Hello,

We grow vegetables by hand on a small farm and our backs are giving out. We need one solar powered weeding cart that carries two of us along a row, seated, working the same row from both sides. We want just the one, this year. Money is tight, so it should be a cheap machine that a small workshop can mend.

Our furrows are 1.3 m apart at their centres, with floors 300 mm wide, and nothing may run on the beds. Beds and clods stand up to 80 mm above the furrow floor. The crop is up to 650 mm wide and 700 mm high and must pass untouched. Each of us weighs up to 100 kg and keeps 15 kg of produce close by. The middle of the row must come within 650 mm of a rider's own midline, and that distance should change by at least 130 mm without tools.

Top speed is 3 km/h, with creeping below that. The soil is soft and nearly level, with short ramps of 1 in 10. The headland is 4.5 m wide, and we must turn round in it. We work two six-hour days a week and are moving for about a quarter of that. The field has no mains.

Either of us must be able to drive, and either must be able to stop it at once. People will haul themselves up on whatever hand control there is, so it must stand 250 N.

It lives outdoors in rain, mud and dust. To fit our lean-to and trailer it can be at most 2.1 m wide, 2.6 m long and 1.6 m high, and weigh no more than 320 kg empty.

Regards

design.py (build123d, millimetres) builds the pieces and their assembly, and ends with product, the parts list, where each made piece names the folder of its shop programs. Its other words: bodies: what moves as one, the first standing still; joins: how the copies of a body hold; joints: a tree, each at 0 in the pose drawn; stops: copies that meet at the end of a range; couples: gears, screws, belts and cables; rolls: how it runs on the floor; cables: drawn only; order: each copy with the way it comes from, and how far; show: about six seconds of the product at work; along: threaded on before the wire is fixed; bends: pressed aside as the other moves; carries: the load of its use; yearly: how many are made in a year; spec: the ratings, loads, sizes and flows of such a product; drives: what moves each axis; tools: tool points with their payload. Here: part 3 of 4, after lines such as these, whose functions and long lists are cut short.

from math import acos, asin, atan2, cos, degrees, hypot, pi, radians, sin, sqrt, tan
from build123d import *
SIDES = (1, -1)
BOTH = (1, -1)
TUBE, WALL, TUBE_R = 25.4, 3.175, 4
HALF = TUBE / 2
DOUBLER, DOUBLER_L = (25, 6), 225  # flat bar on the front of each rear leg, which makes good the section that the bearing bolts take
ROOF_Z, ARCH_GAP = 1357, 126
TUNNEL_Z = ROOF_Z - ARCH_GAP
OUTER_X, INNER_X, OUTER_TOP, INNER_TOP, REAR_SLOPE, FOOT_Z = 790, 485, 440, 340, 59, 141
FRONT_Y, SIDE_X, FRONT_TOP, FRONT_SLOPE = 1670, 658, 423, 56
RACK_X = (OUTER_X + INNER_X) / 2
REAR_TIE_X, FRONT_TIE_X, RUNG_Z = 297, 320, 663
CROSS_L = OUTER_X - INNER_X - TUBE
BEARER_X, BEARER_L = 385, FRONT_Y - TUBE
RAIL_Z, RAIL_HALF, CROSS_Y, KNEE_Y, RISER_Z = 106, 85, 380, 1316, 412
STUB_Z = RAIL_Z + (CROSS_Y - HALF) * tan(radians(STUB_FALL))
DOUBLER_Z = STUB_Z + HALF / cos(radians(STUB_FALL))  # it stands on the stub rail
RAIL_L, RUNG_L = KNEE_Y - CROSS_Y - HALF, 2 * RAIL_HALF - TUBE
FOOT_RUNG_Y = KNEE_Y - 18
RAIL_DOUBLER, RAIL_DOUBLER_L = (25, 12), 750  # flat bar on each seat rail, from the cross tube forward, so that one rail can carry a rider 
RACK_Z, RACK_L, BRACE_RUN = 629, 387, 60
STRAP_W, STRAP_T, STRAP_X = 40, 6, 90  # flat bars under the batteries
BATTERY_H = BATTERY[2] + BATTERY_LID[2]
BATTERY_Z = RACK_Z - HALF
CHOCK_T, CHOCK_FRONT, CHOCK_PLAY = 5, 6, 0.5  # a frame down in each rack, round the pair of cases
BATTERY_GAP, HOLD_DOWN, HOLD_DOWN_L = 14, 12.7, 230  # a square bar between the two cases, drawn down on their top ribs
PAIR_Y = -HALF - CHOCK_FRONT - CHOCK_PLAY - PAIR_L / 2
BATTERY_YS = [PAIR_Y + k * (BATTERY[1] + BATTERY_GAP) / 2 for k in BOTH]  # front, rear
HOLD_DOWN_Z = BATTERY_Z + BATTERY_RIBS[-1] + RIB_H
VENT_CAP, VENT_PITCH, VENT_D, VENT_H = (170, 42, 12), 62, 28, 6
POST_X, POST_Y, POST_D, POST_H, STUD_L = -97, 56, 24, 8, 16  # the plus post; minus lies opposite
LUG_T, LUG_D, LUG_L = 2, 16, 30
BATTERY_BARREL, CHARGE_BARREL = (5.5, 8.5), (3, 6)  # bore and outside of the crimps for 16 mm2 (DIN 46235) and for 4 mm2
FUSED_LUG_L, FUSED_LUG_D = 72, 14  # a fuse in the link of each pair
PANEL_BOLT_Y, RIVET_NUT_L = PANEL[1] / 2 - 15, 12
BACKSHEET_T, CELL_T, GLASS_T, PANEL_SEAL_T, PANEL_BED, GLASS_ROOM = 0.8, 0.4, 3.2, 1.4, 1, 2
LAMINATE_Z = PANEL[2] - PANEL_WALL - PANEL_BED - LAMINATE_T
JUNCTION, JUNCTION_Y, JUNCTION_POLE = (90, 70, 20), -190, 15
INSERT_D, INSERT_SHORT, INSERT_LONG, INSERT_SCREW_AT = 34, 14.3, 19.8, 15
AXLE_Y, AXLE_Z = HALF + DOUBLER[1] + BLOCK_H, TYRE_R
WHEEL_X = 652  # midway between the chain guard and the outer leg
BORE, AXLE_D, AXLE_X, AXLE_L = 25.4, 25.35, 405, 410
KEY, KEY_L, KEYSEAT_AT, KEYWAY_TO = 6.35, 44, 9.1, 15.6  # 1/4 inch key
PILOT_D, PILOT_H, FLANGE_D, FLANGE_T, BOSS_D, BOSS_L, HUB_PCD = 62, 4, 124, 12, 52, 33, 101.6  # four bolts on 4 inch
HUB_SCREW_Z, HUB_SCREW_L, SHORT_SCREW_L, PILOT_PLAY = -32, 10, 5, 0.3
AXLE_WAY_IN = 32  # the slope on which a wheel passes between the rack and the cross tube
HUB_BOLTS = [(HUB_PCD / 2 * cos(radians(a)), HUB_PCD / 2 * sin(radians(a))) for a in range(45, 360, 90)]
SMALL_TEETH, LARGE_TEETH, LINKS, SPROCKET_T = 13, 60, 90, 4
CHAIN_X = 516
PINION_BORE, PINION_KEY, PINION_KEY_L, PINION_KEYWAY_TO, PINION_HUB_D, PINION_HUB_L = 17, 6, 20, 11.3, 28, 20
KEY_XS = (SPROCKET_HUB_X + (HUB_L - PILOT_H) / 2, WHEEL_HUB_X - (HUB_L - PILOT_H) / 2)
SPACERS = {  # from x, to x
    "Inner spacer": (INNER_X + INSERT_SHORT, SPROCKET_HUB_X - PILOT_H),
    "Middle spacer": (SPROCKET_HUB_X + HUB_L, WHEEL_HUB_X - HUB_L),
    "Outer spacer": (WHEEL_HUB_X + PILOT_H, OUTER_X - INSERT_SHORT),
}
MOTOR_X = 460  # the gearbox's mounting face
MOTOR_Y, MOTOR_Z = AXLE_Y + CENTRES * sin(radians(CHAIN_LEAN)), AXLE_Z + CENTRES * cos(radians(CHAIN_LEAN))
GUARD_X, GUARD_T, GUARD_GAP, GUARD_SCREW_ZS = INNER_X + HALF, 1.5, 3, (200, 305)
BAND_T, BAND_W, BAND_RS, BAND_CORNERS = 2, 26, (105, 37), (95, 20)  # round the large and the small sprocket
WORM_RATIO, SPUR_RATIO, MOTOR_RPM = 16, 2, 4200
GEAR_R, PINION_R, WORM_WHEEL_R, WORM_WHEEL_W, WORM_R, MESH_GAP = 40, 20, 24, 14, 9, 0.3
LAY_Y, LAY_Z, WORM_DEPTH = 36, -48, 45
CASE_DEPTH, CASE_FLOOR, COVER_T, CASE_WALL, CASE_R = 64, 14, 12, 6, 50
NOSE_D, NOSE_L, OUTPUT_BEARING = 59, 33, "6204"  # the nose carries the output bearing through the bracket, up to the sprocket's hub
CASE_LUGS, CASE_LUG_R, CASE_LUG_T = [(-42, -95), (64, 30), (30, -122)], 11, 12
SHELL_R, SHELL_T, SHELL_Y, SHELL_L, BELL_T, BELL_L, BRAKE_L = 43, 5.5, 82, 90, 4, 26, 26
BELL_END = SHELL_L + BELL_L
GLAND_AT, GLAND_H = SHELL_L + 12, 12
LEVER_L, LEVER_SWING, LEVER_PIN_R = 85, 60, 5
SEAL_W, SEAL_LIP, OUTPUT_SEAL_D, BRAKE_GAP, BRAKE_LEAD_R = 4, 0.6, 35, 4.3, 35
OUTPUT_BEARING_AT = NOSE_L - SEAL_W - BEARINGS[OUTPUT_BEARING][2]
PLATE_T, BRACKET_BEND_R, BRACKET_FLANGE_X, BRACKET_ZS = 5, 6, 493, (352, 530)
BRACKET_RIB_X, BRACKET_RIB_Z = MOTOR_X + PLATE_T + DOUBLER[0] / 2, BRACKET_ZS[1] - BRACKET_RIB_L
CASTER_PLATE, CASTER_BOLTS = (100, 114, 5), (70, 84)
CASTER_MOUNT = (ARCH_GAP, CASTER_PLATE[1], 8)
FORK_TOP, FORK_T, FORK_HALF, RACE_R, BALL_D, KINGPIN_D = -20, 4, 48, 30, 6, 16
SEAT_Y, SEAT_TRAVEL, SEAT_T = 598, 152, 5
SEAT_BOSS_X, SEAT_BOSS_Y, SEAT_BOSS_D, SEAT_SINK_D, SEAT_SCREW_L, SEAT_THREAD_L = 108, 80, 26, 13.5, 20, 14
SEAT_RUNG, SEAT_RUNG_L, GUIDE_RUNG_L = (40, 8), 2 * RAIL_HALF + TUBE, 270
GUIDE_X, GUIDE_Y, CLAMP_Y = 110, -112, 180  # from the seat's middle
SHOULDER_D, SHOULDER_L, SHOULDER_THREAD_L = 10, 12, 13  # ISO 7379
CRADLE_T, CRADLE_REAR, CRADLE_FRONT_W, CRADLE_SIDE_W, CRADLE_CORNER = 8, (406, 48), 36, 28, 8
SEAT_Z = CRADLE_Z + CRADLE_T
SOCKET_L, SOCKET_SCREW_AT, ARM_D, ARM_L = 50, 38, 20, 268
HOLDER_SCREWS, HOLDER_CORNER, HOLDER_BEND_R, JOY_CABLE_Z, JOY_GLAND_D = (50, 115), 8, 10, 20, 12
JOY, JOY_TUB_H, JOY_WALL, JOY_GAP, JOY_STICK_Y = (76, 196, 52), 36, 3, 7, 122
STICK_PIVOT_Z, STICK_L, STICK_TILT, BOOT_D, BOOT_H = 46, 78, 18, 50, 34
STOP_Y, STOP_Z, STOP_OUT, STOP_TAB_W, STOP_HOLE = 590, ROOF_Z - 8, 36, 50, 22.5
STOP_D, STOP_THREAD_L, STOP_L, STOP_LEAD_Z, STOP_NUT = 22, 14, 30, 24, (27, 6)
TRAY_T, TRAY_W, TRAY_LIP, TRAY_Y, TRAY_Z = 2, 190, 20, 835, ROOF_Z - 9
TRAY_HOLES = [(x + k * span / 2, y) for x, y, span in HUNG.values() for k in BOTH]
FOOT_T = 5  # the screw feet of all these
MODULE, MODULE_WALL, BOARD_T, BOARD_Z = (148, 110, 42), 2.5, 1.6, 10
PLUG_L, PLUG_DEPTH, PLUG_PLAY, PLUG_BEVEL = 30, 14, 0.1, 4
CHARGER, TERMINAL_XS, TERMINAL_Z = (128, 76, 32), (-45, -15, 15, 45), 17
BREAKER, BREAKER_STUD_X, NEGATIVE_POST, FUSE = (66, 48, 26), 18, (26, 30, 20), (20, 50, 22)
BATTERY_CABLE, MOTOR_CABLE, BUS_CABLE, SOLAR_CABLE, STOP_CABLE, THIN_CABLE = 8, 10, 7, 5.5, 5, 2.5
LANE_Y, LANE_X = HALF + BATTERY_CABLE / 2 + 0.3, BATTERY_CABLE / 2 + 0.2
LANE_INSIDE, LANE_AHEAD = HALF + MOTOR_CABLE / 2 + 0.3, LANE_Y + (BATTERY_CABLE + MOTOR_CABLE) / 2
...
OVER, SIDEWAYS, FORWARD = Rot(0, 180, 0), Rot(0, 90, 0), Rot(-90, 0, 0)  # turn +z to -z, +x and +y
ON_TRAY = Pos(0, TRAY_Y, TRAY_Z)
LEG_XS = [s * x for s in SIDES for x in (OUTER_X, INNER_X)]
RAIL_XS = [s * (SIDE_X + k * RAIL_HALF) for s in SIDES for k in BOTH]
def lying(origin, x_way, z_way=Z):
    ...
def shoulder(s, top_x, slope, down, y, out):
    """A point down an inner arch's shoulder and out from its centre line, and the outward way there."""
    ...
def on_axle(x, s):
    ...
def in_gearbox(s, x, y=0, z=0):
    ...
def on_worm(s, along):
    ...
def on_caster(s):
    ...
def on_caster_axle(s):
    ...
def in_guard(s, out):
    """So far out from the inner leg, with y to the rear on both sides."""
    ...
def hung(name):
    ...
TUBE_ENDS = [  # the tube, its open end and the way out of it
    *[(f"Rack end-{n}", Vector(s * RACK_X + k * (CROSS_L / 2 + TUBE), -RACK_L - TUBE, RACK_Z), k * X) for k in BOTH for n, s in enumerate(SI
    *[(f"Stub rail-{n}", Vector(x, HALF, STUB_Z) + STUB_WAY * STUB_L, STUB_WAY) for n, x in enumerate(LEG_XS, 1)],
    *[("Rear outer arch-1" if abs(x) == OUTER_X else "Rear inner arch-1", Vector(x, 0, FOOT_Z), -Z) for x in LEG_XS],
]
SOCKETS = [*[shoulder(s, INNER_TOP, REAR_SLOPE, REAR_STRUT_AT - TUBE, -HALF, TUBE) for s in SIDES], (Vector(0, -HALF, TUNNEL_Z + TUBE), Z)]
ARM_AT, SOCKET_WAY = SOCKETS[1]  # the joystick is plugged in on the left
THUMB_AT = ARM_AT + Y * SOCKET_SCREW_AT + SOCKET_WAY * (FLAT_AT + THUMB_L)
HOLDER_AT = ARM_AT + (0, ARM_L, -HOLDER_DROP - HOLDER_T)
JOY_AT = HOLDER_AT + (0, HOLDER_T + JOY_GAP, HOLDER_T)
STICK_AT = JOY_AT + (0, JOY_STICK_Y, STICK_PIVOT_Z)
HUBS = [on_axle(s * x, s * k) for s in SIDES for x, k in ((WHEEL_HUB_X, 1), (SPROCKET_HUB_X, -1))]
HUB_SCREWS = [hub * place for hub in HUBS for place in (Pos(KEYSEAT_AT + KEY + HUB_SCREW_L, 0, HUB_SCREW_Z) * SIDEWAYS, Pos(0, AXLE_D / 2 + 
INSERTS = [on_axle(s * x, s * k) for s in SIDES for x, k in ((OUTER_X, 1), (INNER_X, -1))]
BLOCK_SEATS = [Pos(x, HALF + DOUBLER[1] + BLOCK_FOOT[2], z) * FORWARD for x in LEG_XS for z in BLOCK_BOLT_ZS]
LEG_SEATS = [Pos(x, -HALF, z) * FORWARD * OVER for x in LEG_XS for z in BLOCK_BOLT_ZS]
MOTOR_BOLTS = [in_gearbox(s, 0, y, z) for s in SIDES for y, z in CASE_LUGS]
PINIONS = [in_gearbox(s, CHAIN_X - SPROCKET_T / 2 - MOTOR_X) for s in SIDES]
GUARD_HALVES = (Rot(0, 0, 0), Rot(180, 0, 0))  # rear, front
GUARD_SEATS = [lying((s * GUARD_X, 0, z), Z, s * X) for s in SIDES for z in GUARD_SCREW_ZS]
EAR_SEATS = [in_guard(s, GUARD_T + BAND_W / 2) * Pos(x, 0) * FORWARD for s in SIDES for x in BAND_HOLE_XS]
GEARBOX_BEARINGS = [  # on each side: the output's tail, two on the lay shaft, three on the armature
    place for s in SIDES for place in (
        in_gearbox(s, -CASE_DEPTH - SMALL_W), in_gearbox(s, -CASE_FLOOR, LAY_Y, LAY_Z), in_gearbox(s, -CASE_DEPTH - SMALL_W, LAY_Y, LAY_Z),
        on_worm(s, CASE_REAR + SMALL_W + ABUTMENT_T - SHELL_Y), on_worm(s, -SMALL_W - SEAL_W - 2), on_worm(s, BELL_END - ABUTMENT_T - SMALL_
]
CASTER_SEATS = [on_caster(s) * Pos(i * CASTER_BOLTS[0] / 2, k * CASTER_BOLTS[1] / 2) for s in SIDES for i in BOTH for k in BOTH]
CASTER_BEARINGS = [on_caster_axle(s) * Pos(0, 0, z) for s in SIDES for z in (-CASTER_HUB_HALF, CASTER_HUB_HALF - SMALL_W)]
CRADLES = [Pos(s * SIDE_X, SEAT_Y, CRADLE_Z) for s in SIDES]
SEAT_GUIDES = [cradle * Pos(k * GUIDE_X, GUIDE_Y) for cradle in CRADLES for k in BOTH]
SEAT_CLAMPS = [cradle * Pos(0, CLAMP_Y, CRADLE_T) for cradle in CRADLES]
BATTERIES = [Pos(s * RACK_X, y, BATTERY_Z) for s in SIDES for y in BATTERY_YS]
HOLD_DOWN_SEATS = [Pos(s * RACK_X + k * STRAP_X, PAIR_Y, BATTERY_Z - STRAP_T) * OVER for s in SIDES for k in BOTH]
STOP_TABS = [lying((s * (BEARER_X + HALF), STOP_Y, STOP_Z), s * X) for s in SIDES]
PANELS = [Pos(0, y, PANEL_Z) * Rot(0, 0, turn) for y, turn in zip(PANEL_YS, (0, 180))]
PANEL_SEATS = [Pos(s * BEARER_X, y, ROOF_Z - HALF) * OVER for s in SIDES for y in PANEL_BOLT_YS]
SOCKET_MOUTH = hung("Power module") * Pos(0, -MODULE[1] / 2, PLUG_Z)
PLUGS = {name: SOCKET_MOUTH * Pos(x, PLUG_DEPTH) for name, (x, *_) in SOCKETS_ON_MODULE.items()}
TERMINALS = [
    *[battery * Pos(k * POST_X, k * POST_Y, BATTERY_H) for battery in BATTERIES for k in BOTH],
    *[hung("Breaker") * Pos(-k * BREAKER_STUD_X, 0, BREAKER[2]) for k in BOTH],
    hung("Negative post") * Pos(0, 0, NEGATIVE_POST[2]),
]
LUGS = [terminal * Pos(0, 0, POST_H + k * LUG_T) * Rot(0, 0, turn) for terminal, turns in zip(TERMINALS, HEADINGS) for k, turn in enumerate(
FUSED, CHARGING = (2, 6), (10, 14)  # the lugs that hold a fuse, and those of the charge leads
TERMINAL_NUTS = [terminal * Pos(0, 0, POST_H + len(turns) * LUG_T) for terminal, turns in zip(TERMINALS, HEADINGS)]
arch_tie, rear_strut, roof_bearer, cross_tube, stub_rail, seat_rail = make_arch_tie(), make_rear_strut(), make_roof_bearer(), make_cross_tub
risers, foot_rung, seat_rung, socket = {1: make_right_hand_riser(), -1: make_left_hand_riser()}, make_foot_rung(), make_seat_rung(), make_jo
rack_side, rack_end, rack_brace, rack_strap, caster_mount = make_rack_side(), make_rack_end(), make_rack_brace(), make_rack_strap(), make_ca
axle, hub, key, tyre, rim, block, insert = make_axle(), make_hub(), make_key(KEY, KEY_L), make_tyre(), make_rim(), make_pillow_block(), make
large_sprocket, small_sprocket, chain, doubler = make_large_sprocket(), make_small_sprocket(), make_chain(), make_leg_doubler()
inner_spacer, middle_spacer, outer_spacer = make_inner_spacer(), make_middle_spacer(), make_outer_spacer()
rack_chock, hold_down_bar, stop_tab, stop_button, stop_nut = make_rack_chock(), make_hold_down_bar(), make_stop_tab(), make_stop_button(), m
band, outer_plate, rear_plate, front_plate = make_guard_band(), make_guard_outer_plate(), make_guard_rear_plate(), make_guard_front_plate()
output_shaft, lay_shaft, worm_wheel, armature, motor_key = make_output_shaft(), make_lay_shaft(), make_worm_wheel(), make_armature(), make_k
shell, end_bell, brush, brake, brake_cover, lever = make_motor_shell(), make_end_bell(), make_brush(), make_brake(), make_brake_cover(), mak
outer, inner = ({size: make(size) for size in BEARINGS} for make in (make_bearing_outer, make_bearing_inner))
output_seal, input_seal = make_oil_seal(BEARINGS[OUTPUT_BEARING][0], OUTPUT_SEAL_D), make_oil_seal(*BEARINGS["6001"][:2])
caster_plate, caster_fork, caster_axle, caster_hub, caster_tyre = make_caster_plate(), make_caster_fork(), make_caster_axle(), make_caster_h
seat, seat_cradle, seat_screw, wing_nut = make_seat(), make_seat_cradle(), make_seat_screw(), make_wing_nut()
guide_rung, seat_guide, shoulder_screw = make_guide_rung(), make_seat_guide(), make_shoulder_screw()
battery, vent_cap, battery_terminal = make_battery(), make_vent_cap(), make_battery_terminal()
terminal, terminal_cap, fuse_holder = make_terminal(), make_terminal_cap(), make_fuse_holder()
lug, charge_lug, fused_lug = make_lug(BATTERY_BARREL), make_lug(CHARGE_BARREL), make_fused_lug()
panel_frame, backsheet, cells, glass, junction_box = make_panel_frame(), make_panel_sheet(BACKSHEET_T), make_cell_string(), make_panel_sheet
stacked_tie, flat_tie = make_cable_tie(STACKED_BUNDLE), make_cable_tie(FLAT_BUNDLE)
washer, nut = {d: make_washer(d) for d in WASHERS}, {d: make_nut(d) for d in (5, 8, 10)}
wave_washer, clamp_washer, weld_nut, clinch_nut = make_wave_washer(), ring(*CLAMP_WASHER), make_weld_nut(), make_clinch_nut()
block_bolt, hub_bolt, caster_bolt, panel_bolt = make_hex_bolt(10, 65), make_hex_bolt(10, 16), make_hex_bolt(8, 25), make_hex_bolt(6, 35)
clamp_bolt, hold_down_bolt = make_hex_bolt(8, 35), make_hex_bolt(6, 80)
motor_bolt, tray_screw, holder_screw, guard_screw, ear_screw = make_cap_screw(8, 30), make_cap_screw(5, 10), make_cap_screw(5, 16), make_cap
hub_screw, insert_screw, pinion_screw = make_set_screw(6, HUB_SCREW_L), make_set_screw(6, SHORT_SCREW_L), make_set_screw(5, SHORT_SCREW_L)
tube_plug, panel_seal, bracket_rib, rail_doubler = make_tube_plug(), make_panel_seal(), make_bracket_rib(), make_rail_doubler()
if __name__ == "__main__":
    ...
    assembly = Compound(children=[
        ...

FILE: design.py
        *[lying((x, HALF, STUB_Z), STUB_WAY, X.cross(STUB_WAY)) * stub_rail for x in LEG_XS],  # Stub rail
        *[lying((x, CROSS_Y + HALF, RAIL_Z), Y) * seat_rail for x in RAIL_XS],  # Seat rail
        *[lying((x, CROSS_Y - HALF, RAIL_Z + HALF + RAIL_DOUBLER[1] / 2), Y) * rail_doubler for x in RAIL_XS],  # Rail doubler
        *[Pos(s * SIDE_X - RAIL_HALF, KNEE_Y, RAIL_Z) * riser_frame(1).location * risers[1] for s in SIDES],  # Right hand riser
        *[Pos(s * SIDE_X + RAIL_HALF, KNEE_Y, RAIL_Z) * riser_frame(-1).location * risers[-1] for s in SIDES],  # Left hand riser
        *[Pos(s * SIDE_X - RUNG_L / 2, FOOT_RUNG_Y, RAIL_Z) * foot_rung for s in SIDES],  # Foot rung
        *[place * Pos(-SEAT_RUNG_L / 2, CLAMP_Y, -SEAT_RUNG[1] / 2) * seat_rung for place in CRADLES],  # Seat rung
        *[place * Pos(-GUIDE_RUNG_L / 2, GUIDE_Y, -SEAT_RUNG[1] / 2) * guide_rung for place in CRADLES],  # Guide rung
        *[lying((x, -HALF, RACK_Z), -Y) * rack_side for x in LEG_XS],  # Rack side
        *[Pos(s * RACK_X - CROSS_L / 2 - TUBE, -RACK_L - TUBE, RACK_Z) * rack_end for s in SIDES],  # Rack end
        *[lying((x, -HALF - BRACE_RUN, RACK_Z - HALF), Y - Z, Y + Z) * rack_brace for x in LEG_XS],  # Rack brace
        *[lying((s * RACK_X + k * STRAP_X, HALF, BATTERY_Z - STRAP_T / 2), -Y) * rack_strap for s in SIDES for k in BOTH],  # Rack strap
        *[Pos(s * RACK_X, PAIR_Y, RACK_Z - CHOCK_T / 2) * rack_chock for s in SIDES],  # Rack chock
        *[lying(at, Y, way) * socket for at, way in SOCKETS],  # Joystick socket
        *[lying(at + Y * SOCKET_SCREW_AT + way * HALF, Y, way) * weld_nut for at, way in SOCKETS],  # Socket nut
        *[lying((x, HALF + DOUBLER[1] / 2, DOUBLER_Z), Z, Y) * doubler for x in LEG_XS],  # Leg doubler
        *[place * stop_tab for place in STOP_TABS],  # Stop tab
        Pos(MOTOR_X, 0, 0) * make_right_motor_bracket(),  # Right motor bracket-1
        Pos(-MOTOR_X, 0, 0) * make_left_motor_bracket(),  # Left motor bracket-1
        *[lying((s * BRACKET_RIB_X, HALF + DOUBLER[1] / 2, BRACKET_RIB_Z), Z, Y) * bracket_rib for s in SIDES],  # Bracket rib
        *[on_caster(s) * caster_mount for s in SIDES],  # Caster mount
        ON_TRAY * make_tray(),  # Tray-1
        *[lying(at, Y if way.X else X, way) * tube_plug for _, at, way in TUBE_ENDS],  # Tube plug

        *[on_axle(s * AXLE_X, s) * axle for s in SIDES],  # Axle
        *[on_axle(s * x, s) * Pos(KEYSEAT_AT, 0, 0) * key for s in SIDES for x in reversed(KEY_XS)],  # Axle key
        *[place * hub for place in HUBS],  # Hub
        *[on_axle(s * SPACERS["Inner spacer"][0], s) * inner_spacer for s in SIDES],  # Inner spacer
        *[on_axle(s * SPACERS["Middle spacer"][0], s) * middle_spacer for s in SIDES],  # Middle spacer
        *[on_axle(s * SPACERS["Outer spacer"][0], s) * outer_spacer for s in SIDES],  # Outer spacer
        *[place * hub_screw for place in HUB_SCREWS],  # Hub set screw
        *[place * Pos(x, y, PILOT_H) * hub_bolt for place in HUBS for x, y in HUB_BOLTS],  # Hub bolt
        *[place * large_sprocket for place in HUBS[1::2]],  # Large sprocket
        *[on_axle(s * WHEEL_X, s) * rim for s in SIDES],  # Rim
        *[on_axle(s * WHEEL_X, s) * tyre for s in SIDES],  # Tyre
        *[Pos(x, AXLE_Y, AXLE_Z) * SIDEWAYS * block for x in LEG_XS],  # Pillow block
        *[place * insert for place in INSERTS],  # Bearing insert
        *[place * Pos(AXLE_D / 2 + SHORT_SCREW_L, 0, INSERT_SCREW_AT) * SIDEWAYS * insert_screw for place in INSERTS],  # Insert set screw
        *[place * washer[10] for place in BLOCK_SEATS],  # Block washer
        *[place * Pos(0, 0, WASHERS[10][2]) * block_bolt for place in BLOCK_SEATS],  # Block bolt
        *[place * washer[10] for place in LEG_SEATS],  # Leg washer
        *[place * Pos(0, 0, WASHERS[10][2]) * nut[10] for place in LEG_SEATS],  # Block nut
        *[on_axle(s * CHAIN_X, s) * chain for s in SIDES],  # Chain
        *[place * small_sprocket for place in PINIONS],  # Small sprocket
        *[place * Pos(0, PINION_BORE / 2 + SHORT_SCREW_L, -PINION_HUB_L / 2) * FORWARD * pinion_screw for place in PINIONS],  # Sprocket set screw
        *[in_guard(s, GUARD_T / 2) * rear_plate for s in SIDES],  # Guard rear plate
        *[in_guard(s, GUARD_T / 2) * front_plate for s in SIDES],  # Guard front plate
        *[in_guard(s, GUARD_T + BAND_W / 2) * half * band for s in SIDES for half in GUARD_HALVES],  # Guard band
        *[in_guard(s, 1.5 * GUARD_T + BAND_W) * half * outer_plate for s in SIDES for half in GUARD_HALVES],  # Guard outer plate
        *[place * Pos(0, 0, GUARD_T) * clinch_nut for place in GUARD_SEATS],  # Guard nut
        *[place * Pos(0, 0, -TUBE) * OVER * guard_screw for place in GUARD_SEATS],  # Guard screw
        *[place * Pos(0, 0, BAND_T) * ear_screw for place in EAR_SEATS],  # Ear screw
        *[place * Pos(0, 0, -BAND_T) * OVER * nut[5] for place in EAR_SEATS],  # Ear nut

        Pos(MOTOR_X, MOTOR_Y, MOTOR_Z) * make_right_gearbox(),  # Right gearbox-1
        Pos(-MOTOR_X, MOTOR_Y, MOTOR_Z) * make_left_gearbox(),  # Left gearbox-1
        Pos(MOTOR_X, MOTOR_Y, MOTOR_Z) * make_right_gearbox_cover(),  # Right gearbox cover-1
        Pos(-MOTOR_X, MOTOR_Y, MOTOR_Z) * make_left_gearbox_cover(),  # Left gearbox cover-1
        *[lying((s * (MOTOR_X - CASE_DEPTH - COVER_T), MOTOR_Y, MOTOR_Z), Y, -s * X) * lever for s in SIDES],  # Freewheel lever
        *[in_gearbox(s, 0) * output_shaft for s in SIDES],  # Output shaft
        *[in_gearbox(s, 0) * PINION_KEY_AT * motor_key for s in SIDES],  # Output key
        *[in_gearbox(s, 0, LAY_Y, LAY_Z) * lay_shaft for s in SIDES],  # Lay shaft
        *[in_gearbox(s, -WORM_DEPTH - WORM_WHEEL_W / 2, LAY_Y, LAY_Z) * worm_wheel for s in SIDES],  # Worm wheel
        *[in_gearbox(s, OUTPUT_BEARING_AT) * outer[OUTPUT_BEARING] for s in SIDES],  # Output bearing outer
        *[in_gearbox(s, OUTPUT_BEARING_AT) * inner[OUTPUT_BEARING] for s in SIDES],  # Output bearing inner
        *[place * outer["6001"] for place in GEARBOX_BEARINGS],  # Gearmotor bearing outer
        *[place * inner["6001"] for place in GEARBOX_BEARINGS],  # Gearmotor bearing inner
        *[in_gearbox(s, NOSE_L) * OVER * output_seal for s in SIDES],  # Output seal
        *[on_worm(s, -SEAL_W - 1) * input_seal for s in SIDES],  # Input seal
        *[on_worm(s, 0) * armature for s in SIDES],  # Armature
        *[on_worm(s, 0) * shell for s in SIDES],  # Motor stator
        *[on_worm(s, 0) * end_bell for s in SIDES],  # End bell
        *[on_worm(s, BRUSH_AT) * Rot(0, 0, turn) * brush for s in SIDES for turn in (0, 180)],  # Brush
        *[on_worm(s, BELL_END) * brake for s in SIDES],  # Brake
        *[on_worm(s, BELL_END) * brake_cover for s in SIDES],  # Brake cover
        *[place * Pos(0, 0, -CASE_LUG_T) * OVER * motor_bolt for place in MOTOR_BOLTS],  # Motor bolt
        *[place * Pos(0, 0, PLATE_T) * washer[8] for place in MOTOR_BOLTS],  # Motor washer
        *[place * Pos(0, 0, PLATE_T + WASHERS[8][2]) * nut[8] for place in MOTOR_BOLTS],  # Motor nut

        *[on_caster(s) * caster_plate for s in SIDES],  # Caster plate
        *[on_caster(s) * caster_fork for s in SIDES],  # Caster fork
        *[on_caster_axle(s) * caster_axle for s in SIDES],  # Caster axle
        *[on_caster_axle(s) * caster_hub for s in SIDES],  # Caster hub
        *[on_caster_axle(s) * caster_tyre for s in SIDES],  # Caster tyre
        *[place * outer["6001"] for place in CASTER_BEARINGS],  # Caster bearing outer
        *[place * inner["6001"] for place in CASTER_BEARINGS],  # Caster bearing inner
        *[place * Pos(0, 0, CASTER_MOUNT[2]) * washer[8] for place in CASTER_SEATS],  # Caster washer
        *[place * Pos(0, 0, CASTER_MOUNT[2] + WASHERS[8][2]) * caster_bolt for place in CASTER_SEATS],  # Caster bolt
        *[place * Pos(0, 0, -CASTER_PLATE[2]) * OVER * nut[8] for place in CASTER_SEATS],  # Caster nut

        *[Pos(s * SIDE_X, SEAT_Y, SEAT_Z) * seat for s in SIDES],  # Seat
        *[place * seat_cradle for place in CRADLES],  # Seat cradle
        *[place * Pos(x, y) * OVER * seat_screw for place in CRADLES for x, y in SEAT_BOSSES],  # Seat screw
        *[place * seat_guide for place in SEAT_GUIDES],  # Seat guide
        *[place * shoulder_screw for place in SEAT_GUIDES],  # Guide screw
        *[place * Pos(0, 0, -CRADLE_T - SEAT_RUNG[1]) * OVER * clamp_bolt for place in SEAT_CLAMPS],  # Clamp bolt
        *[place * clamp_washer for place in SEAT_CLAMPS],  # Clamp washer
        *[place * Pos(0, 0, CLAMP_WASHER[2]) * wave_washer for place in SEAT_CLAMPS],  # Wave washer
        *[place * Pos(0, 0, CLAMP_WASHER[2] + WAVE_T) * wing_nut for place in SEAT_CLAMPS],  # Wing nut

        lying(ARM_AT, Z, Y) * make_joystick_arm(),  # Joystick arm-1
        Pos(HOLDER_AT) * make_joystick_holder(),  # Joystick holder-1
        *[Pos(HOLDER_AT + (0, y, 0)) * OVER * holder_screw for y in HOLDER_SCREWS],  # Holder screw
        lying(THUMB_AT, Y, SOCKET_WAY) * make_thumb_screw(),  # Thumb screw-1
        Pos(JOY_AT) * make_joystick_case(),  # Joystick case-1
        Pos(JOY_AT) * make_joystick_lid(),  # Joystick lid-1
        Pos(JOY_AT + Z * JOY_BOARD_Z) * make_joystick_board(),  # Joystick board-1
        Pos(STICK_AT) * make_stick(),  # Stick-1
        Pos(JOY_AT + (0, JOY_STICK_Y, JOY[2])) * make_boot(),  # Boot-1
        *[place * Pos(STOP_OUT, 0, 0) * stop_button for place in STOP_TABS],  # Stop button
        *[place * Pos(STOP_OUT, 0, PLATE_T) * stop_nut for place in STOP_TABS],  # Stop nut

        hung("Power module") * make_power_module(),  # Power module-1
        hung("Power module") * make_power_module_cover(),  # Power module cover-1
        hung("Power module") * Pos(0, 0, BOARD_Z) * make_power_board(),  # Power board-1
        SOCKET_MOUTH * make_socket_strip(),  # Socket strip-1
        PLUGS["Right motor plug"] * make_plug("Right motor plug"),  # Right motor plug-1
        PLUGS["Bus plug"] * make_plug("Bus plug"),  # Bus plug-1
        PLUGS["Battery plug"] * make_plug("Battery plug"),  # Battery plug-1
        PLUGS["Left motor plug"] * make_plug("Left motor plug"),  # Left motor plug-1
        hung("Charge controller") * make_charge_controller(),  # Charge controller-1
        hung("Charge controller") * make_charge_controller_cover(),  # Charge controller cover-1
        hung("Charge controller") * Pos(0, 0, BOARD_Z) * make_charge_board(),  # Charge board-1
        hung("Breaker") * make_breaker(),  # Breaker-1
        hung("Negative post") * make_negative_post(),  # Negative post-1
        hung("Panel fuse") * fuse_holder,  # Panel fuse-1
        hung("Charge fuse") * fuse_holder,  # Charge fuse-1
        *[ON_TRAY * Pos(x, y, -FOOT_T) * OVER * tray_screw for x, y in TRAY_HOLES],  # Tray screw
        *[ON_TRAY * Pos(x, y, TRAY_T) * clinch_nut for x, y in TRAY_HOLES],  # Tray nut

        *[place * panel_frame for place in PANELS],  # Panel frame
        *[place * Pos(0, 0, LAMINATE_Z) * panel_seal for place in PANELS],  # Panel seal
        *[place * Pos(0, 0, LAMINATE_Z) * backsheet for place in PANELS],  # Panel backsheet
        *[place * Pos(0, 0, LAMINATE_Z + BACKSHEET_T) * cells for place in PANELS],  # Solar cells
        *[place * Pos(0, 0, LAMINATE_Z + BACKSHEET_T + CELL_T) * glass for place in PANELS],  # Panel glass
        *[place * Pos(0, JUNCTION_Y, LAMINATE_Z) * junction_box for place in PANELS],  # Junction box
        *[place * washer[6] for place in PANEL_SEATS],  # Panel washer
        *[place * Pos(0, 0, WASHERS[6][2]) * panel_bolt for place in PANEL_SEATS],  # Panel bolt

        *[place * battery for place in BATTERIES],  # Battery
        *[Pos(s * RACK_X - HOLD_DOWN_L / 2, PAIR_Y, HOLD_DOWN_Z + HOLD_DOWN / 2) * hold_down_bar for s in SIDES],  # Hold-down bar
        *[place * washer[6] for place in HOLD_DOWN_SEATS],  # Hold-down washer
        *[place * Pos(0, 0, WASHERS[6][2]) * hold_down_bolt for place in HOLD_DOWN_SEATS],  # Hold-down bolt
        *[place * Pos(0, 0, BATTERY_H + VENT_H) * vent_cap for place in BATTERIES],  # Vent cap
        *[place * battery_terminal for place in TERMINALS[:8]],  # Battery terminal
        *[place * terminal for place in TERMINALS[8:10]],  # Breaker terminal
        TERMINALS[10] * terminal,  # Post terminal-1
        *[place * lug for n, place in enumerate(LUGS, 1) if n not in FUSED + CHARGING],  # Cable lug
        *[LUGS[n - 1] * charge_lug for n in CHARGING],  # Charge lug
        *[LUGS[n - 1] * fused_lug for n in FUSED],  # Fused lug
        *[place * nut[8] for place in TERMINAL_NUTS],  # Terminal nut
        *[place * terminal_cap for place in TERMINAL_NUTS[8:]],  # Terminal cap
        *[lying(at, way, way.cross(Y)) * stacked_tie for at, way in ((Vector(-INNER_X, 0, TIE_Z), -X), shoulder(-1, INNER_TOP, REAR_SLOPE, TIE_AT, 0, 0))],  # Long cable tie

        *[lying(at, way, way.cross(Y)) * flat_tie for at, way in ((Vector(INNER_X, 0, TIE_Z), X), shoulder(1, INNER_TOP, REAR_SLOPE, TIE_AT, 0, 0), *[(Vector(x, 0, TUNNEL_Z), Z) for x in TOP_TIE_XS])],  # Cable tie
        *[lying((s * BEARER_X, y, ROOF_Z), s * X, s * Y) * flat_tie for s in SIDES for y in BEARER_TIE_YS],  # Bearer tie
    ])


# ---------------------------------------------------------------- the harness


def cable(d, colour, *corners, body="frame", first=0):
    """A cable along straight runs, with bends of three diameters and more. Its first points belong to body."""
    corners, radius = [Vector(c) for c in corners], 3.4 * d
    ways = [(b - a).normalized() for a, b in zip(corners, corners[1:])]
    through = [(corners[0], ways[0])]
    for corner, before, after in zip(corners[1:-1], ways, ways[1:]):
        half = radians(before.get_angle(after)) / 2
        crown = [(corner + (after - before).normalized() * radius * (1 / cos(half) - 1), (before + after).normalized())] if half > pi / 8 else []
        for point, way in ((corner - before * radius * tan(half), before), *crown, (corner + after * radius * tan(half), after)):
            if (point - through[-1][0]).dot(way) > d / 2:
                through.append((point, way))
    if (corners[-1] - through[-1][0]).dot(ways[-1]) < d / 2:
        through.pop()
    through.append((corners[-1], ways[-1]))
    return {"d": d, "finish": f"{colour} plastic", "through": [[body if k < first else "frame", list(p), list(w)] for k, (p, w) in enumerate(through)]}


def mouth(place, at, way, straight):
    """Where a cable starts in a fitting, and the end of its first straight run."""
    return [(place * Pos(Vector(at) + Vector(way) * run)).position for run in (0, straight)]


def at_lug(number, straight=30):
    """The insulation ends at the barrel's mouth."""
    length, barrel = FUSED_LUG_L if number in FUSED else LUG_L, CHARGE_BARREL if number in CHARGING else BATTERY_BARREL
    return mouth(LUGS[number - 1], (length, 0, barrel_z(barrel)), X, straight)


def at_plug(name, straight=45, x=0):
    return mouth(PLUGS[f"{name} plug"], (x, -PLUG_L, 0), -Y, straight)


def at_stop(number, straight=95):
    return mouth(STOP_TABS[number - 1], (STOP_OUT, 0, STOP_LEAD_Z), -X, straight)


def at_charger(number, straight=30):
    return mouth(hung("Charge controller"), (TERMINAL_XS[number - 1], 8 - CHARGER[1] / 2, TERMINAL_Z), -Y, 8 + straight)


def at_fuse(name, k, straight=25):
    return mouth(hung(name), (0, k * (FUSE[1] / 2 - 8), TERMINAL_Z - 2), k * Y, 8 + straight)


def at_panel(number, pole, straight=25):
    return mouth(PANELS[number - 1], (-pole * JUNCTION_POLE, JUNCTION_Y + JUNCTION[1] / 2, LAMINATE_Z - JUNCTION[2] / 2), Y, 10 + straight)


def at_motor(s):
    return mouth(on_worm(s, GLAND_AT), (SHELL_R, 0, 0), X, 62)


def lane(s, out, y, start_z):
    """Up the inner rear arch, so far out from its centre line: the leg, the elbow, and the shoulder past its cable tie."""
    elbow = elbow_z(*REAR_INNER[:4]) + out * tan(radians(45 - REAR_SLOPE / 2))
    return [(s * (INNER_X + out), y, start_z), (s * (INNER_X + out), y, elbow), shoulder(s, INNER_TOP, REAR_SLOPE, TIE_AT - 30, y, out)[0]]


def top_corner(s, out):
    return (s * (INNER_TOP + out * tan(radians(REAR_SLOPE / 2))), LANE_Y, TUNNEL_Z + out)


def under_roof(s, turn, aside, below, leave):
    """Where a cable from the shoulder turns forward, and its run through the ties on a roof bearer."""
    return [(s * turn[0], *turn[1:]), *[(s * (BEARER_X + aside), y, ROOF_Z - below) for y in (BEARER_TIE_YS[0] - 50, BEARER_TIE_YS[1] + leave)]]


def at_tray(x, y, z):
    return (x, TRAY_Y + y, DUCT_Z + z)


LID_Z, DUCT_Z, SLACK_Z = BATTERY_Z + BATTERY_H + 14, TRAY_Z - 24, 872
LINK_RUN = -POST_X - (FUSED_LUG_L + LUG_L) / 2  # the link of each pair lies in an S, 25 longer than its span

# Supply rails
#   24 V battery bus, 91 A at the peak of both motors: four 6 V 225 Ah batteries in series, through the 100 A breaker
#     and the 120 A plug to the power module; 16 mm2, 105 C.
#     A 125 A fuse in the link of each pair protects every lead that leaves a rack. The frame carries no current.
#   Solar: two 12 V 80 W panels in series, 35 V 4.6 A, through the 10 A fuse to the charge controller, and its
#     output (28.8 V, 20 A at most) through the 20 A fuse to the battery side of the breaker; 4 mm2.
#   5 V logic: made in the power module and in the joystick unit.
# Loads
#   Each motor (18 A, 45 A peak): its own 50 A H-bridge in the power module, by a 60 A plug and 2 x 6 mm2 in its motor cable.
#     The module folds a lasting overload back to the rated current, as wheelchair controllers do.
#   Each brake (24 V, 0.28 A): its own brake output, by 2 x 0.75 mm2 in the same cable.
#   Stick sensors, speed knob, power key and gauge: the joystick board, by the bus cable to the power module.
#   Two stop buttons: in series in the coil circuit of the main relay, each by 2 x 0.75 mm2 to two pins of its side's motor plug.
#     Either one cuts both bridges, and the brakes close; so does a plug that is pulled.
#   The drives have no encoders, and nothing has a fan.
CABLES = [
    *[cable(BATTERY_CABLE, "black", *at_lug(n, LINK_RUN), *at_lug(n + 1, LINK_RUN)[::-1]) for n in FUSED],
    cable(BATTERY_CABLE, "red", *at_lug(5, 70), (-570, LANE_Y, LID_Z - 15), *lane(-1, LANE_X, LANE_Y, LID_Z - 15)[:2], top_corner(-1, LANE_X), top_corner(1, -LANE_X),
          *lane(1, -LANE_X, LANE_Y, 790)[1::-1], (570, LANE_Y, 790), (620, LANE_Y - 8, LID_Z + 12), (705, -185, LID_Z + 22), *at_lug(4, 60)[::-1]),
    cable(BATTERY_CABLE, "red", *at_lug(1, LANE_Y - BATTERY_YS[0] - POST_Y - LUG_L), *lane(1, LANE_X, LANE_Y, LID_Z + 45),
          *under_roof(1, (REAR_TIE_X, LANE_Y + 3, DUCT_Z), LANE_X, LANE_Y, 110), *at_lug(9, 50)[::-1]),
    cable(BATTERY_CABLE, "black", *at_lug(8, 40), (-490, -150, 840), (-484, -70, 720), (-458, -10, 690), (-462, 28, 720), *lane(-1, -LANE_X, LANE_Y, 780),
          *under_roof(-1, (REAR_TIE_X, LANE_Y + 24, DUCT_Z), LANE_X, LANE_Y, 110), *at_lug(12, 50)[::-1]),
    cable(BATTERY_CABLE, "red", *at_lug(11, 90), at_tray(40, -135, -25), *at_plug("Battery", 60, -8)[::-1]),
    cable(BATTERY_CABLE, "black", *at_lug(13, 40), at_tray(-62, -143, -26), *at_plug("Battery", 70, 8)[::-1]),
    cable(MOTOR_CABLE, "black", *at_motor(1), (425, 150, 590), (440, 60, 600), (INNER_X - LANE_INSIDE, 20, 680), *lane(1, -LANE_INSIDE - 0.7, 0, 760), (355, LANE_AHEAD + 8, TUNNEL_Z - 70),
          *under_roof(1, (REAR_TIE_X - 16, LANE_AHEAD + 16, DUCT_Z - 11), -LANE_INSIDE, 0, 90), *at_plug("Right motor", 130, 4)[::-1]),
    cable(MOTOR_CABLE, "black", *at_motor(-1), (-425, 150, 590), (-445, 60, 600), (-INNER_X, 34, 700), *lane(-1, 0, LANE_AHEAD, 820),
          *under_roof(-1, (REAR_TIE_X - 8, LANE_AHEAD + 34, DUCT_Z - 11), -LANE_INSIDE, 0, 90), *at_plug("Left motor", 130, -4)[::-1]),
    cable(BUS_CABLE, "black", *mouth(Pos(JOY_AT), (0, JOY_HEADER_Y, JOY_CABLE_Z), -Y, JOY_HEADER_Y + 47), (-390, 205, 1060), (-230, 181, SLACK_Z), (-60, 53, 1145), (-10, 0, TUNNEL_Z - LANE_INSIDE),
          (230, 0, TUNNEL_Z - LANE_INSIDE), (258, LANE_AHEAD + 12, TUNNEL_Z - LANE_INSIDE), *under_roof(1, (REAR_TIE_X - 32, LANE_AHEAD + 12, DUCT_Z - 22), -LANE_X, LANE_Y, 40),
          *at_plug("Bus", 170)[::-1], body="joystick", first=2),
    cable(SOLAR_CABLE, "red", *at_panel(1, 1, 310), at_tray(-40, -205, 26), at_tray(-150, -150, 26), *at_fuse("Panel fuse", -1, 45)[::-1]),
    cable(SOLAR_CABLE, "red", at_fuse("Panel fuse", 1)[0], at_charger(3)[0]),
    cable(SOLAR_CABLE, "black", *at_panel(1, -1, 310), at_tray(40, -205, 26), at_tray(120, -140, 16), at_tray(120, 150, 16), *at_panel(2, 1, 50)[::-1]),
    cable(SOLAR_CABLE, "black", *at_panel(2, -1, 50), at_tray(-325, 170, 10), at_tray(-325, -21, 7), *at_charger(4)[::-1]),
    cable(SOLAR_CABLE, "black", *at_lug(14, 15), *at_charger(2, 16)[::-1]),
    cable(SOLAR_CABLE, "red", *at_lug(10, 50), at_fuse("Charge fuse", -1, 10)[1], at_fuse("Charge fuse", -1)[0]),
    cable(SOLAR_CABLE, "red", *at_fuse("Charge fuse", 1, 55), at_tray(-112, 120, 7), at_tray(-112, -17, 7), *at_charger(1, 26)[::-1]),
    *[cable(THIN_CABLE, "white", *mouth(on_worm(s, GLAND_AT), (BRAKE_LEAD_R, 0, MOTOR_CABLE / 2), Z, BELL_END + BRAKE_GAP - GLAND_AT - MOTOR_CABLE / 2)) for s in SIDES],
    cable(STOP_CABLE, "black", *at_stop(1), at_tray(200, -190, 14), *at_plug("Right motor", 50, -7)[::-1]),
    cable(STOP_CABLE, "black", *at_stop(2), at_tray(-200, -205, 14), *at_plug("Left motor", 100, 7)[::-1]),
]


# ---------------------------------------------------------------- the product


def copies(name, *numbers):
    return [f"{name}-{n}" for n in numbers]


def every(name, count):
    return copies(name, *range(1, count + 1))


def of_side(n, *counts):
    """The copies on side n (1 right, 2 left) of each (name, copies a side), or of a name that has one a side."""
    return [f"{name}-{(n - 1) * count + k + 1}" for name, count in (c if isinstance(c, tuple) else (c, 1) for c in counts) for k in range(count)]


def put(names, way, travel):
    return {"put": [names] if isinstance(names, str) else names, "from": list(way), "travel": travel}


def thread(d, start, end, male=False):
    return {"male": male, "d": d, "pitch": {5: 0.8, 6: 1, 8: 1.25, 22: 1.5}[d], "from": list(start), "to": list(end)}


def made(*names, material="mild steel S235", finish="#c9343c paint"):
    return {name: {"folder": name.lower().replace(" ", "_").replace("-", "_"), "material": material, "finish": finish} for name in names}


def unit(bought, *parts):
    """The parts of one bought unit: name, finish, material, grams, and its threads if it has any."""
    return {name: {"bought": bought, "finish": finish, "material": material, "grams": grams, **({"threads": threads} if threads else {})} for name, finish, material, grams, *threads in parts}


HANDS = ((1, 1, "right"), (2, -1, "left"))
FRAME_TUBES = [*SAWN, "Rear outer arch", "Rear inner arch", "Front outer arch", "Front inner arch", "Joystick socket", "Leg doubler", "Bracket rib", "Rail doubler"]
FRAME_PLATES = ["Rack strap", "Rack chock", "Seat rung", "Guide rung", "Stop tab", "Right motor bracket", "Left motor bracket", "Caster mount", "Tray"]
FASTENERS = {  # each screw in metal without a locking nut or wave washer is set with medium threadlocker; the two in the joystick's plastic case go in dry
    "Hub set screw": "ISO4026 M6x10", "Sprocket set screw": "ISO4026 M5x5", "Insert set screw": "ISO4026 M6x5", "Hub bolt": "ISO4017 M10x16",
    "Block bolt": "ISO4017 M10x65", "Block washer": "ISO7089 M10", "Leg washer": "ISO7089 M10", "Block nut": "ISO7040 M10",
    "Motor bolt": "ISO4762 M8x30", "Motor washer": "ISO7089 M8", "Motor nut": "ISO7040 M8",
    "Caster bolt": "ISO4017 M8x25", "Caster washer": "ISO7089 M8", "Caster nut": "ISO7040 M8", "Hold-down bolt": "ISO4017 M6x80", "Hold-down washer": "ISO7089 M6",
    "Guard screw": "ISO4762 M5x30", "Guard nut": "CLINCH M5", "Ear screw": "ISO4762 M5x12", "Ear nut": "ISO7040 M5",
    "Seat screw": "ISO10642 M6x20", "Clamp bolt": "ISO4017 M8x35", "Wave washer": "DIN137 M8", "Wing nut": "DIN315 M8", "Holder screw": "ISO4762 M5x16",
    "Tray screw": "ISO4762 M5x10", "Tray nut": "CLINCH M5", "Panel bolt": "ISO4017 M6x35", "Panel washer": "ISO7089 M6", "Terminal nut": "ISO7040 M8",
}
STUD = thread(8, (0, 0, POST_H), (0, 0, POST_H + STUD_L), male=True)
CAST, BLACK, BOARD = "#a3a39c paint", "black plastic", "#1f6b3a plastic"
PIECES = {
    **made(*FRAME_TUBES, "Seat cradle", material="structural steel S355"), **made(*FRAME_PLATES),
    **made("Axle", material="steel C45", finish="zinc steel"), **made("Hub", *SPACERS, "Hold-down bar", finish="black paint"),
    **made("Seat guide", material="acetal (POM)", finish="black plastic"),
    **made("Large sprocket", "Small sprocket", material="steel C45", finish="blackened steel"),
    **made("Joystick arm", "Joystick holder", material="structural steel S355", finish="black paint"),
    **made("Guard band", "Guard outer plate", "Guard rear plate", "Guard front plate", finish="black paint"),
    **{name: {"bought": size} for name, size in FASTENERS.items()},
    **unit("parallel key 1/4 x 1/4 x 1 3/4 inch", ("Axle key", "steel", "steel C45", 13)),
    **unit("shoulder screw ISO 7379 10 x 12, M8, stainless", ("Guide screw", "steel", "stainless steel 304", 22, thread(8, (0, 0, 0), (0, 0, -SHOULDER_THREAD_L), male=True))),
    **unit("large washer ISO 7093 M8", ("Clamp washer", "zinc steel", "steel", 6)),
    **unit("knurled thumb screw DIN 653 M8x16", ("Thumb screw", "blackened steel", "steel", 38, thread(8, (0, 0, 0), (0, 0, -THUMB_L), male=True))),
    **unit("weld nut DIN 929 M8, painted with the frame", ("Socket nut", "#c9343c paint", "mild steel S235", 6, thread(8, (0, 0, 0), (0, 0, WELD_NUT_H)))),
    **unit("roller chain ANSI 35, 90 links with connecting link", ("Chain", "blackened steel", "steel", 290)),
    **unit("turf wheel 22x8.50-12, tubeless tyre on a four-bolt steel rim", ("Tyre", "#57534a rubber", "rubber NR", 6200), ("Rim", "#c4c4bf paint", "steel", 4300)),
    **unit("pillow block bearing UCP205-16, sealed, self-aligning", ("Pillow block", "#33383a paint", "cast iron", 680),
           ("Bearing insert", "steel", "bearing steel 100Cr6", 105, thread(6, (BORE / 2, 0, INSERT_SCREW_AT), (INSERT_D / 2, 0, INSERT_SCREW_AT)))),
    **unit("wheelchair gear motor 24 V 350 W 4200 rpm, worm and spur gearbox 32:1, spring-applied brake 24 V 6.7 W",
           ("Right gearbox", CAST, "aluminium A380", 1220), ("Left gearbox", CAST, "aluminium A380", 1220),
           ("Right gearbox cover", CAST, "aluminium A380", 300), ("Left gearbox cover", CAST, "aluminium A380", 300),
           ("Freewheel lever", "#8c2f32 plastic", "PA6", 10), ("Output shaft", "steel", "steel", 800), ("Output key", "steel", "steel", 5),
           ("Lay shaft", "steel", "steel", 220), ("Worm wheel", "bronze", "phosphor bronze", 190),
           ("Output bearing outer", "steel", "steel", 74), ("Output bearing inner", "steel", "steel", 32),
           ("Gearmotor bearing outer", "steel", "steel", 15), ("Gearmotor bearing inner", "steel", "steel", 7),
           ("Output seal", "black rubber", "rubber NBR", 4), ("Input seal", "black rubber", "rubber NBR", 4),
           ("Armature", "copper", "steel", 1700), ("Motor stator", "#24262b paint", "steel", 1320), ("End bell", "#24262b paint", "aluminium A380", 180),
           ("Brush", "dark grey", "carbon", 8), ("Brake", "zinc steel", "steel", 420), ("Brake cover", BLACK, "PA6", 35)),
    **unit("pneumatic swivel caster 10 inch, 4.10/3.50-4", ("Caster plate", "zinc steel", "steel", 700), ("Caster fork", "zinc steel", "steel", 850), ("Caster axle", "zinc steel", "steel", 150),
           ("Caster hub", "#8d8d88 paint", "steel", 750), ("Caster tyre", "#57534a rubber", "rubber NR", 1000),
           ("Caster bearing outer", "steel", "steel", 15), ("Caster bearing inner", "steel", "steel", 7)),
    **unit("moulded seat shell with four M6 inserts", ("Seat", "#d2d2d6 plastic", "PP", 2000, *[thread(6, (x, y, 0), (x, y, SEAT_THREAD_L)) for x, y in SEAT_BOSSES])),
    **unit("wheelchair joystick unit 24 V, sprung to centre, with speed knob and power key",
           ("Joystick case", BLACK, "PC-ABS", 130, *[thread(5, (0, y, 0), (0, y, JOY_BOARD_Z - 2)) for y in JOY_SCREW_YS]), ("Joystick lid", BLACK, "PC-ABS", 110),
           ("Joystick board", BOARD, "FR4", 60), ("Stick", BLACK, "PA6", 35), ("Boot", "black rubber", "rubber EPDM", 8)),
    **unit("emergency stop button 22 mm, latching, IP65, one break contact 24 V 3 A", ("Stop button", "red plastic", "PA6", 35, thread(STOP_D, (0, 0, 0), (0, 0, STOP_THREAD_L), male=True))),
    **unit("lock nut M22 x 1.5", ("Stop nut", BLACK, "PA6-GF30", 3, thread(STOP_D, (0, 0, 0), (0, 0, STOP_NUT[1])))),
    **unit("wheelchair power module 24 V, motor controller 2 x 50 A with main relay and two brake outputs", ("Power module", "aluminium", "aluminium A380", 270),
           ("Power module cover", BLACK, "PC-ABS V0", 100), ("Power board", BOARD, "FR4", 220), ("Socket strip", BLACK, "PA6-GF30 V0", 60)),
    **unit("latching battery plug 120 A, two poles", ("Battery plug", "red plastic", "PA6 V0", 35)),
    **unit("latching motor plug 60 A with brake and stop pins, coded right", ("Right motor plug", "dark grey plastic", "PA6 V0", 25)),
    **unit("latching motor plug 60 A with brake and stop pins, coded left", ("Left motor plug", "light grey plastic", "PA6 V0", 25)),
    **unit("latching round bus plug 3 A, four poles", ("Bus plug", BLACK, "PA6 V0", 10)),
    **unit("solar charge controller 24 V 20 A", ("Charge controller", "aluminium", "aluminium 6063-T6", 160), ("Charge controller cover", BLACK, "PC-ABS V0", 50), ("Charge board", BOARD, "FR4", 90)),
    **unit("circuit breaker switch 100 A 48 V DC", ("Breaker", BLACK, "bakelite", 110), ("Breaker terminal", "brass", "brass", 20, STUD)),
    **unit("insulated junction post M8, 150 A", ("Negative post", BLACK, "PA6-GF30 V0", 25), ("Post terminal", "brass", "brass", 20, STUD)),
    **unit("fuse holder with 10 A blade fuse", ("Panel fuse", BLACK, "PA6 V0", 30)),
    **unit("fuse holder with 20 A blade fuse", ("Charge fuse", BLACK, "PA6 V0", 30)),
    **unit("solar panel 12 V 80 W, 1200 x 545 x 30", ("Panel frame", "#e6e6e2 paint", "aluminium 6063-T6", 1200, *[thread(6, (x, y, 0), (x, y, RIVET_NUT_L)) for x, y in PANEL_BOLTS]),
           ("Panel seal", "light grey rubber", "rubber EPDM", 110), ("Panel backsheet", "white plastic", "PET", 900), ("Solar cells", "#b4c2e2 paint", "silicon", 450), ("Panel glass", "clear", "glass", 5200), ("Junction box", BLACK, "PC", 150)),
    **unit("flooded lead-acid golf-cart battery GC2, 6 V 225 Ah", ("Battery", "#a9474d plastic", "PP", 27700), ("Vent cap", "white plastic", "PP", 60), ("Battery terminal", "#b9b9b4 metal", "lead", 45, STUD)),
    "Tube plug": {"bought": "ribbed plug for 1 inch square tube", "finish": "#3a1c1c plastic", "material": "LDPE", "grams": 2, "flexible": True},
    **unit("in-line battery fuse 125 A 32 V with M8 ring and crimp barrel for 16 mm2", ("Fused lug", "tin", "copper", 28)),
    **unit("tinned copper ring lug M8 for 16 mm2", ("Cable lug", "tin", "copper", 10)),
    **unit("tinned copper ring lug M8 for 4 mm2", ("Charge lug", "tin", "copper", 5)),
    **unit("insulating cap for an M8 nut", ("Terminal cap", "black rubber", "rubber EPDM", 3)),
    **unit("cable tie 200 x 4.8", ("Cable tie", "#e2c9c4 plastic", "PA6", 1), ("Long cable tie", "#e2c9c4 plastic", "PA6", 1), ("Bearer tie", "#e2c9c4 plastic", "PA6", 1)),
}

BODIES, JOINTS, COUPLES, STOPS, JOINS, AXLE_STEPS, MOTOR_STEPS, GUARD_STEPS, CASTER_STEPS, SEAT_STEPS = {"frame": ["Rear outer arch-1"]}, [], [], [], [], [], [], [], [], []
for n, s, hand in HANDS:
    out = s * X
    races, hubs, guides = (of_side(n, part) for part in (("Gearmotor bearing inner", 6), ("Hub", 2), ("Seat guide", 2)))
    rungs, cradle = of_side(n, "Seat rung", "Guide rung"), f"Seat cradle-{n}"
    gearbox, cover, bracket = (f"{hand.title()} {part}-1" for part in ("gearbox", "gearbox cover", "motor bracket"))
    BODIES |= {
        f"{hand} wheel": of_side(n, "Axle", ("Axle key", 2), ("Hub", 2), *SPACERS, ("Hub set screw", 4), ("Hub bolt", 8), "Large sprocket", "Rim", "Tyre", ("Bearing insert", 2), ("Insert set screw", 2)),
        f"{hand} output": of_side(n, "Output shaft", "Output key", "Output bearing inner", "Small sprocket", "Sprocket set screw") + races[:1],
        f"{hand} lay shaft": of_side(n, "Lay shaft", "Worm wheel") + races[1:3],
        f"{hand} armature": of_side(n, "Armature") + races[3:],
        f"{hand} freewheel": of_side(n, "Freewheel lever"),
        f"{hand} swivel": of_side(n, "Caster fork", "Caster axle", ("Caster bearing inner", 2)),
        f"{hand} caster": of_side(n, "Caster hub", "Caster tyre", ("Caster bearing outer", 2)),
        f"{hand} seat": of_side(n, "Seat", "Seat cradle", ("Seat screw", 4)),
    }
    for name, on, place, axis, more in (
        ("wheel", "frame", on_axle(s * WHEEL_X, s), X, {}),
        ("output", "frame", in_gearbox(s, OUTPUT_BEARING_AT), X, {}),
        ("lay shaft", "frame", in_gearbox(s, -WORM_DEPTH, LAY_Y, LAY_Z), X, {}),
        ("armature", "frame", on_worm(s, 0), Y, {}),
        ("freewheel", "frame", in_gearbox(s, -CASE_DEPTH - COVER_T), X, {"range": [0, LEVER_SWING], "holds_by": [cover, f"Freewheel lever-{n}"]}),  # by a detent inside the unit
        ("swivel", "frame", on_caster(s) * Pos(0, 0, FORK_TOP), Z, {}),
        ("caster", f"{hand} swivel", on_caster_axle(s), X, {}),
        ("seat", "frame", Pos(s * SIDE_X, SEAT_Y, SEAT_Z), out, {"type": "slide", "range": [-SEAT_TRAVEL / 2, SEAT_TRAVEL / 2], "holds_by": [f"Clamp washer-{n}", cradle]}),
    ):
        JOINTS.append({"name": f"{hand} {name}", "type": "hinge", "on": on, "moves": f"{hand} {name}", "at": list(place.position), "axis": list(axis), **more})
    COUPLES += [
        {"follows": f"{hand} output", "drive": f"{hand} wheel", "between": of_side(n, "Small sprocket", "Large sprocket"), "belt": f"Chain-{n}", "ratio": LARGE_TEETH / SMALL_TEETH},
        {"follows": f"{hand} lay shaft", "drive": f"{hand} output", "ratio": -SPUR_RATIO, "between": of_side(n, "Lay shaft", "Output shaft"), "unit": True},
        {"follows": f"{hand} armature", "drive": f"{hand} lay shaft", "ratio": WORM_RATIO, "between": of_side(n, "Armature", "Worm wheel"), "unit": True},
    ]
    STOPS += [{"joint": f"{hand} seat", "at": k * SEAT_TRAVEL / 2, "between": [cradle, guides[0]]} for k in BOTH]

    # MIG fillet and butt welds of one side frame
    legs, stubs, rails, sides, braces = ("Rear outer arch-1", "Rear inner arch-1"), *(of_side(n, (name, 2)) for name in ("Stub rail", "Seat rail", "Rack side", "Rack brace"))
    fronts, risers = ("Front outer arch-1", "Front inner arch-1"), of_side(n, "Left hand riser", "Right hand riser")[::s]
    rack_front, cross = copies("Cross tube", n, n + 2)
    welds = [(f"Rear strut-{n}", f"Joystick socket-{n}"), (f"Joystick socket-{n}", legs[1]), (bracket, legs[1]), (f"Caster mount-{n}", f"Arch tie-{n + 8}"),
             *[(f"Bracket rib-{n}", other) for other in (bracket, legs[1])],
             *[(f"Roof bearer-{n}", other) for other in (legs[0], fronts[0], "Tray-1", f"Stop tab-{n}")],
             *[(plate, tube_) for plate in of_side(n, ("Rack strap", 2), "Rack chock") for tube_ in (rack_front, f"Rack end-{n}")]]
    for leg, stub, rail, side, brace, front, riser, doubler_, rail_doubler_ in zip(legs, stubs, rails, sides, braces, fronts, risers, of_side(n, ("Leg doubler", 2)), of_side(n, ("Rail doubler", 2))):
        welds += [(other, leg) for other in (f"Arch tie-{n}", f"Rear strut-{n}", rack_front, side, brace, stub)]
        welds += [(other, front) for other in (*copies("Arch tie", n + 2, n + 4, n + 6, n + 8), riser, f"Caster mount-{n}")]
        welds += [(other, rail) for other in (cross, riser, f"Foot rung-{n}", rail_doubler_)]
        welds += [(other, rail_doubler_) for other in (cross, *rungs)]
        welds += [(brace, side), (f"Rack end-{n}", side), (f"Rack chock-{n}", side), (cross, stub), (doubler_, leg), (doubler_, stub)]

    # The halves of the chain guard are stitch welded
    bands, outer_plates, inner_plates, guard_nuts = of_side(n, ("Guard band", 2)), of_side(n, ("Guard outer plate", 2)), of_side(n, "Guard rear plate", "Guard front plate"), of_side(n, ("Guard nut", 2))
    welds += [*zip(bands, outer_plates), *zip(bands, inner_plates)]
    JOINS += [[a, b, "weld"] for a, b in welds] + [[nut_, inner_plates[0], "press"] for nut_ in guard_nuts]
    JOINS += [[*of_side(n, part, "Panel backsheet"), "glue"] for part in ("Solar cells", "Junction box")]  # laminated and bonded by the panel's maker

    keys, hub_screws, hub_bolts, blocks, inserts = (of_side(n, part) for part in (("Axle key", 2), ("Hub set screw", 4), ("Hub bolt", 8), ("Pillow block", 2), ("Bearing insert", 2)))
    AXLE_STEPS += [
        {"group": f"{hand} axle", "steps": [
            {"put": of_side(n, "Axle")}, put(f"Middle spacer-{n}", -out, 210), put(keys, CHAIN_WAY, 20), put(hubs[0], out, 240), put(hubs[1], -out, 170),
            *[put(screw, (place * Pos(0, 0, 1)).position - place.position, 30) for screw, place in zip(hub_screws, HUB_SCREWS[4 * n - 4:])],
            put(f"Large sprocket-{n}", -out, 130), put(hub_bolts[4:], -out, 30), put(of_side(n, "Rim", "Tyre"), out, 300), put(hub_bolts[:4], out, 120),
            put(f"Outer spacer-{n}", out, 180), put(f"Inner spacer-{n}", -out, 120),
            put([blocks[0], inserts[0]], out, 60), put([blocks[1], inserts[1]], -out, 110), put(of_side(n, ("Insert set screw", 2)), CHAIN_WAY, 30),
        ]},
        put(f"@{hand} axle", (0, cos(radians(AXLE_WAY_IN)), sin(radians(AXLE_WAY_IN))), 650),
        put(of_side(n, ("Block washer", 4)), Y, 20), put(of_side(n, ("Block bolt", 4)), Y, 80), put(of_side(n, ("Leg washer", 4)), -Y, 30), put(of_side(n, ("Block nut", 4)), -Y, 30),
    ]
    MOTOR_STEPS += [
        {"group": f"{hand} gearmotor", "steps": [
            {"put": [gearbox, cover, *races, *of_side(n, "Freewheel lever", "Output shaft", "Output key", "Lay shaft", "Worm wheel", "Output bearing outer", "Output bearing inner", ("Gearmotor bearing outer", 6),
                                                      "Output seal", "Input seal", "Armature", "Motor stator", "End bell", ("Brush", 2), "Brake", "Brake cover")]},
            put(f"Small sprocket-{n}", out, 40), put(f"Sprocket set screw-{n}", out.cross(CHAIN_WAY), 30),
        ]},
        put(f"@{hand} gearmotor", -out, 120),
        put(of_side(n, ("Motor bolt", 3)), -out, 110), put(of_side(n, ("Motor washer", 3)), out, 20), put(of_side(n, ("Motor nut", 3)), out, 20),
        {"put": of_side(n, "Chain"), "in_place": "wound"},  # laid round both sprockets and closed by its connecting link
    ]
    for half, way, band_, outer_plate_, inner_plate, nuts in zip(("rear", "front"), (-Y, Y), bands, outer_plates, inner_plates, ([put(guard_nuts, out, 10)], [])):
        GUARD_STEPS += [
            {"group": f"{hand} {half} guard", "steps": [{"put": [inner_plate]}, *nuts, put(band_, out, 20), put(outer_plate_, out, 20)]},
            put(f"@{hand} {half} guard", way, 420),
        ]
    GUARD_STEPS += [put(of_side(n, ("Guard screw", 2)), -out, 40), put(of_side(n, ("Ear screw", 2)), X.cross(CHAIN_WAY), 20), put(of_side(n, ("Ear nut", 2)), CHAIN_WAY.cross(X), 20)]
    CASTER_STEPS += [
        put(of_side(n, "Caster plate", "Caster fork", "Caster axle", "Caster hub", "Caster tyre", ("Caster bearing outer", 2), ("Caster bearing inner", 2)), Y, 300),
        {"put": of_side(n, ("Caster nut", 4))[:2], "from": list(X), "travel": 40}, {"put": of_side(n, ("Caster nut", 4))[2:], "from": list(-X), "travel": 40},
        put(of_side(n, ("Caster washer", 4)), Z, 10), put(of_side(n, ("Caster bolt", 4)), Z, 30),
    ]
    SEAT_STEPS += [
        put(f"Clamp bolt-{n}", -Z, 40), put(cradle, Z, 30), put(guides, Z, 20), put(of_side(n, ("Guide screw", 2)), Z, 30),
        *[put(of_side(n, name), Z, 30) for name in ("Clamp washer", "Wave washer", "Wing nut")], put(f"Seat-{n}", Z, 60), put(of_side(n, ("Seat screw", 4)), -Z, 30),
    ]

JOYSTICK = ["Joystick case-1", "Joystick lid-1", "Joystick board-1", "Boot-1"]
BODIES |= {"joystick": ["Joystick arm-1", "Joystick holder-1", *every("Holder screw", 2), *JOYSTICK], "stick": ["Stick-1"], "thumb screw": ["Thumb screw-1"]}
JOINTS += [
    {"name": "thumb screw", "type": "screw", "on": "frame", "moves": "thumb screw", "at": list(THUMB_AT), "axis": list(SOCKET_WAY), "pitch": 1.25, "range": [0, 3600], "comes_out": True},
    # The arm pulls out and goes into either of the other two sockets, with its thumb screw; only this one is listed
    {"name": "joystick arm", "type": "slide", "on": "frame", "moves": "joystick", "at": list(ARM_AT + Y * SOCKET_L / 2), "axis": list(Y), "range": [0, SOCKET_L - 4],
     "after": {"thumb screw": 720}, "comes_out": True, "holds_by": ["Thumb screw-1", "Joystick arm-1"]},
    {"name": "stick", "type": "ball", "on": "joystick", "moves": "stick", "at": list(STICK_AT), "axis": list(Z),
     "range": [-STICK_TILT, STICK_TILT], "holds_by": "hand"},  # a spring inside the unit centres it
]
CABLE_TIES = every("Cable tie", 5) + every("Long cable tie", 2)
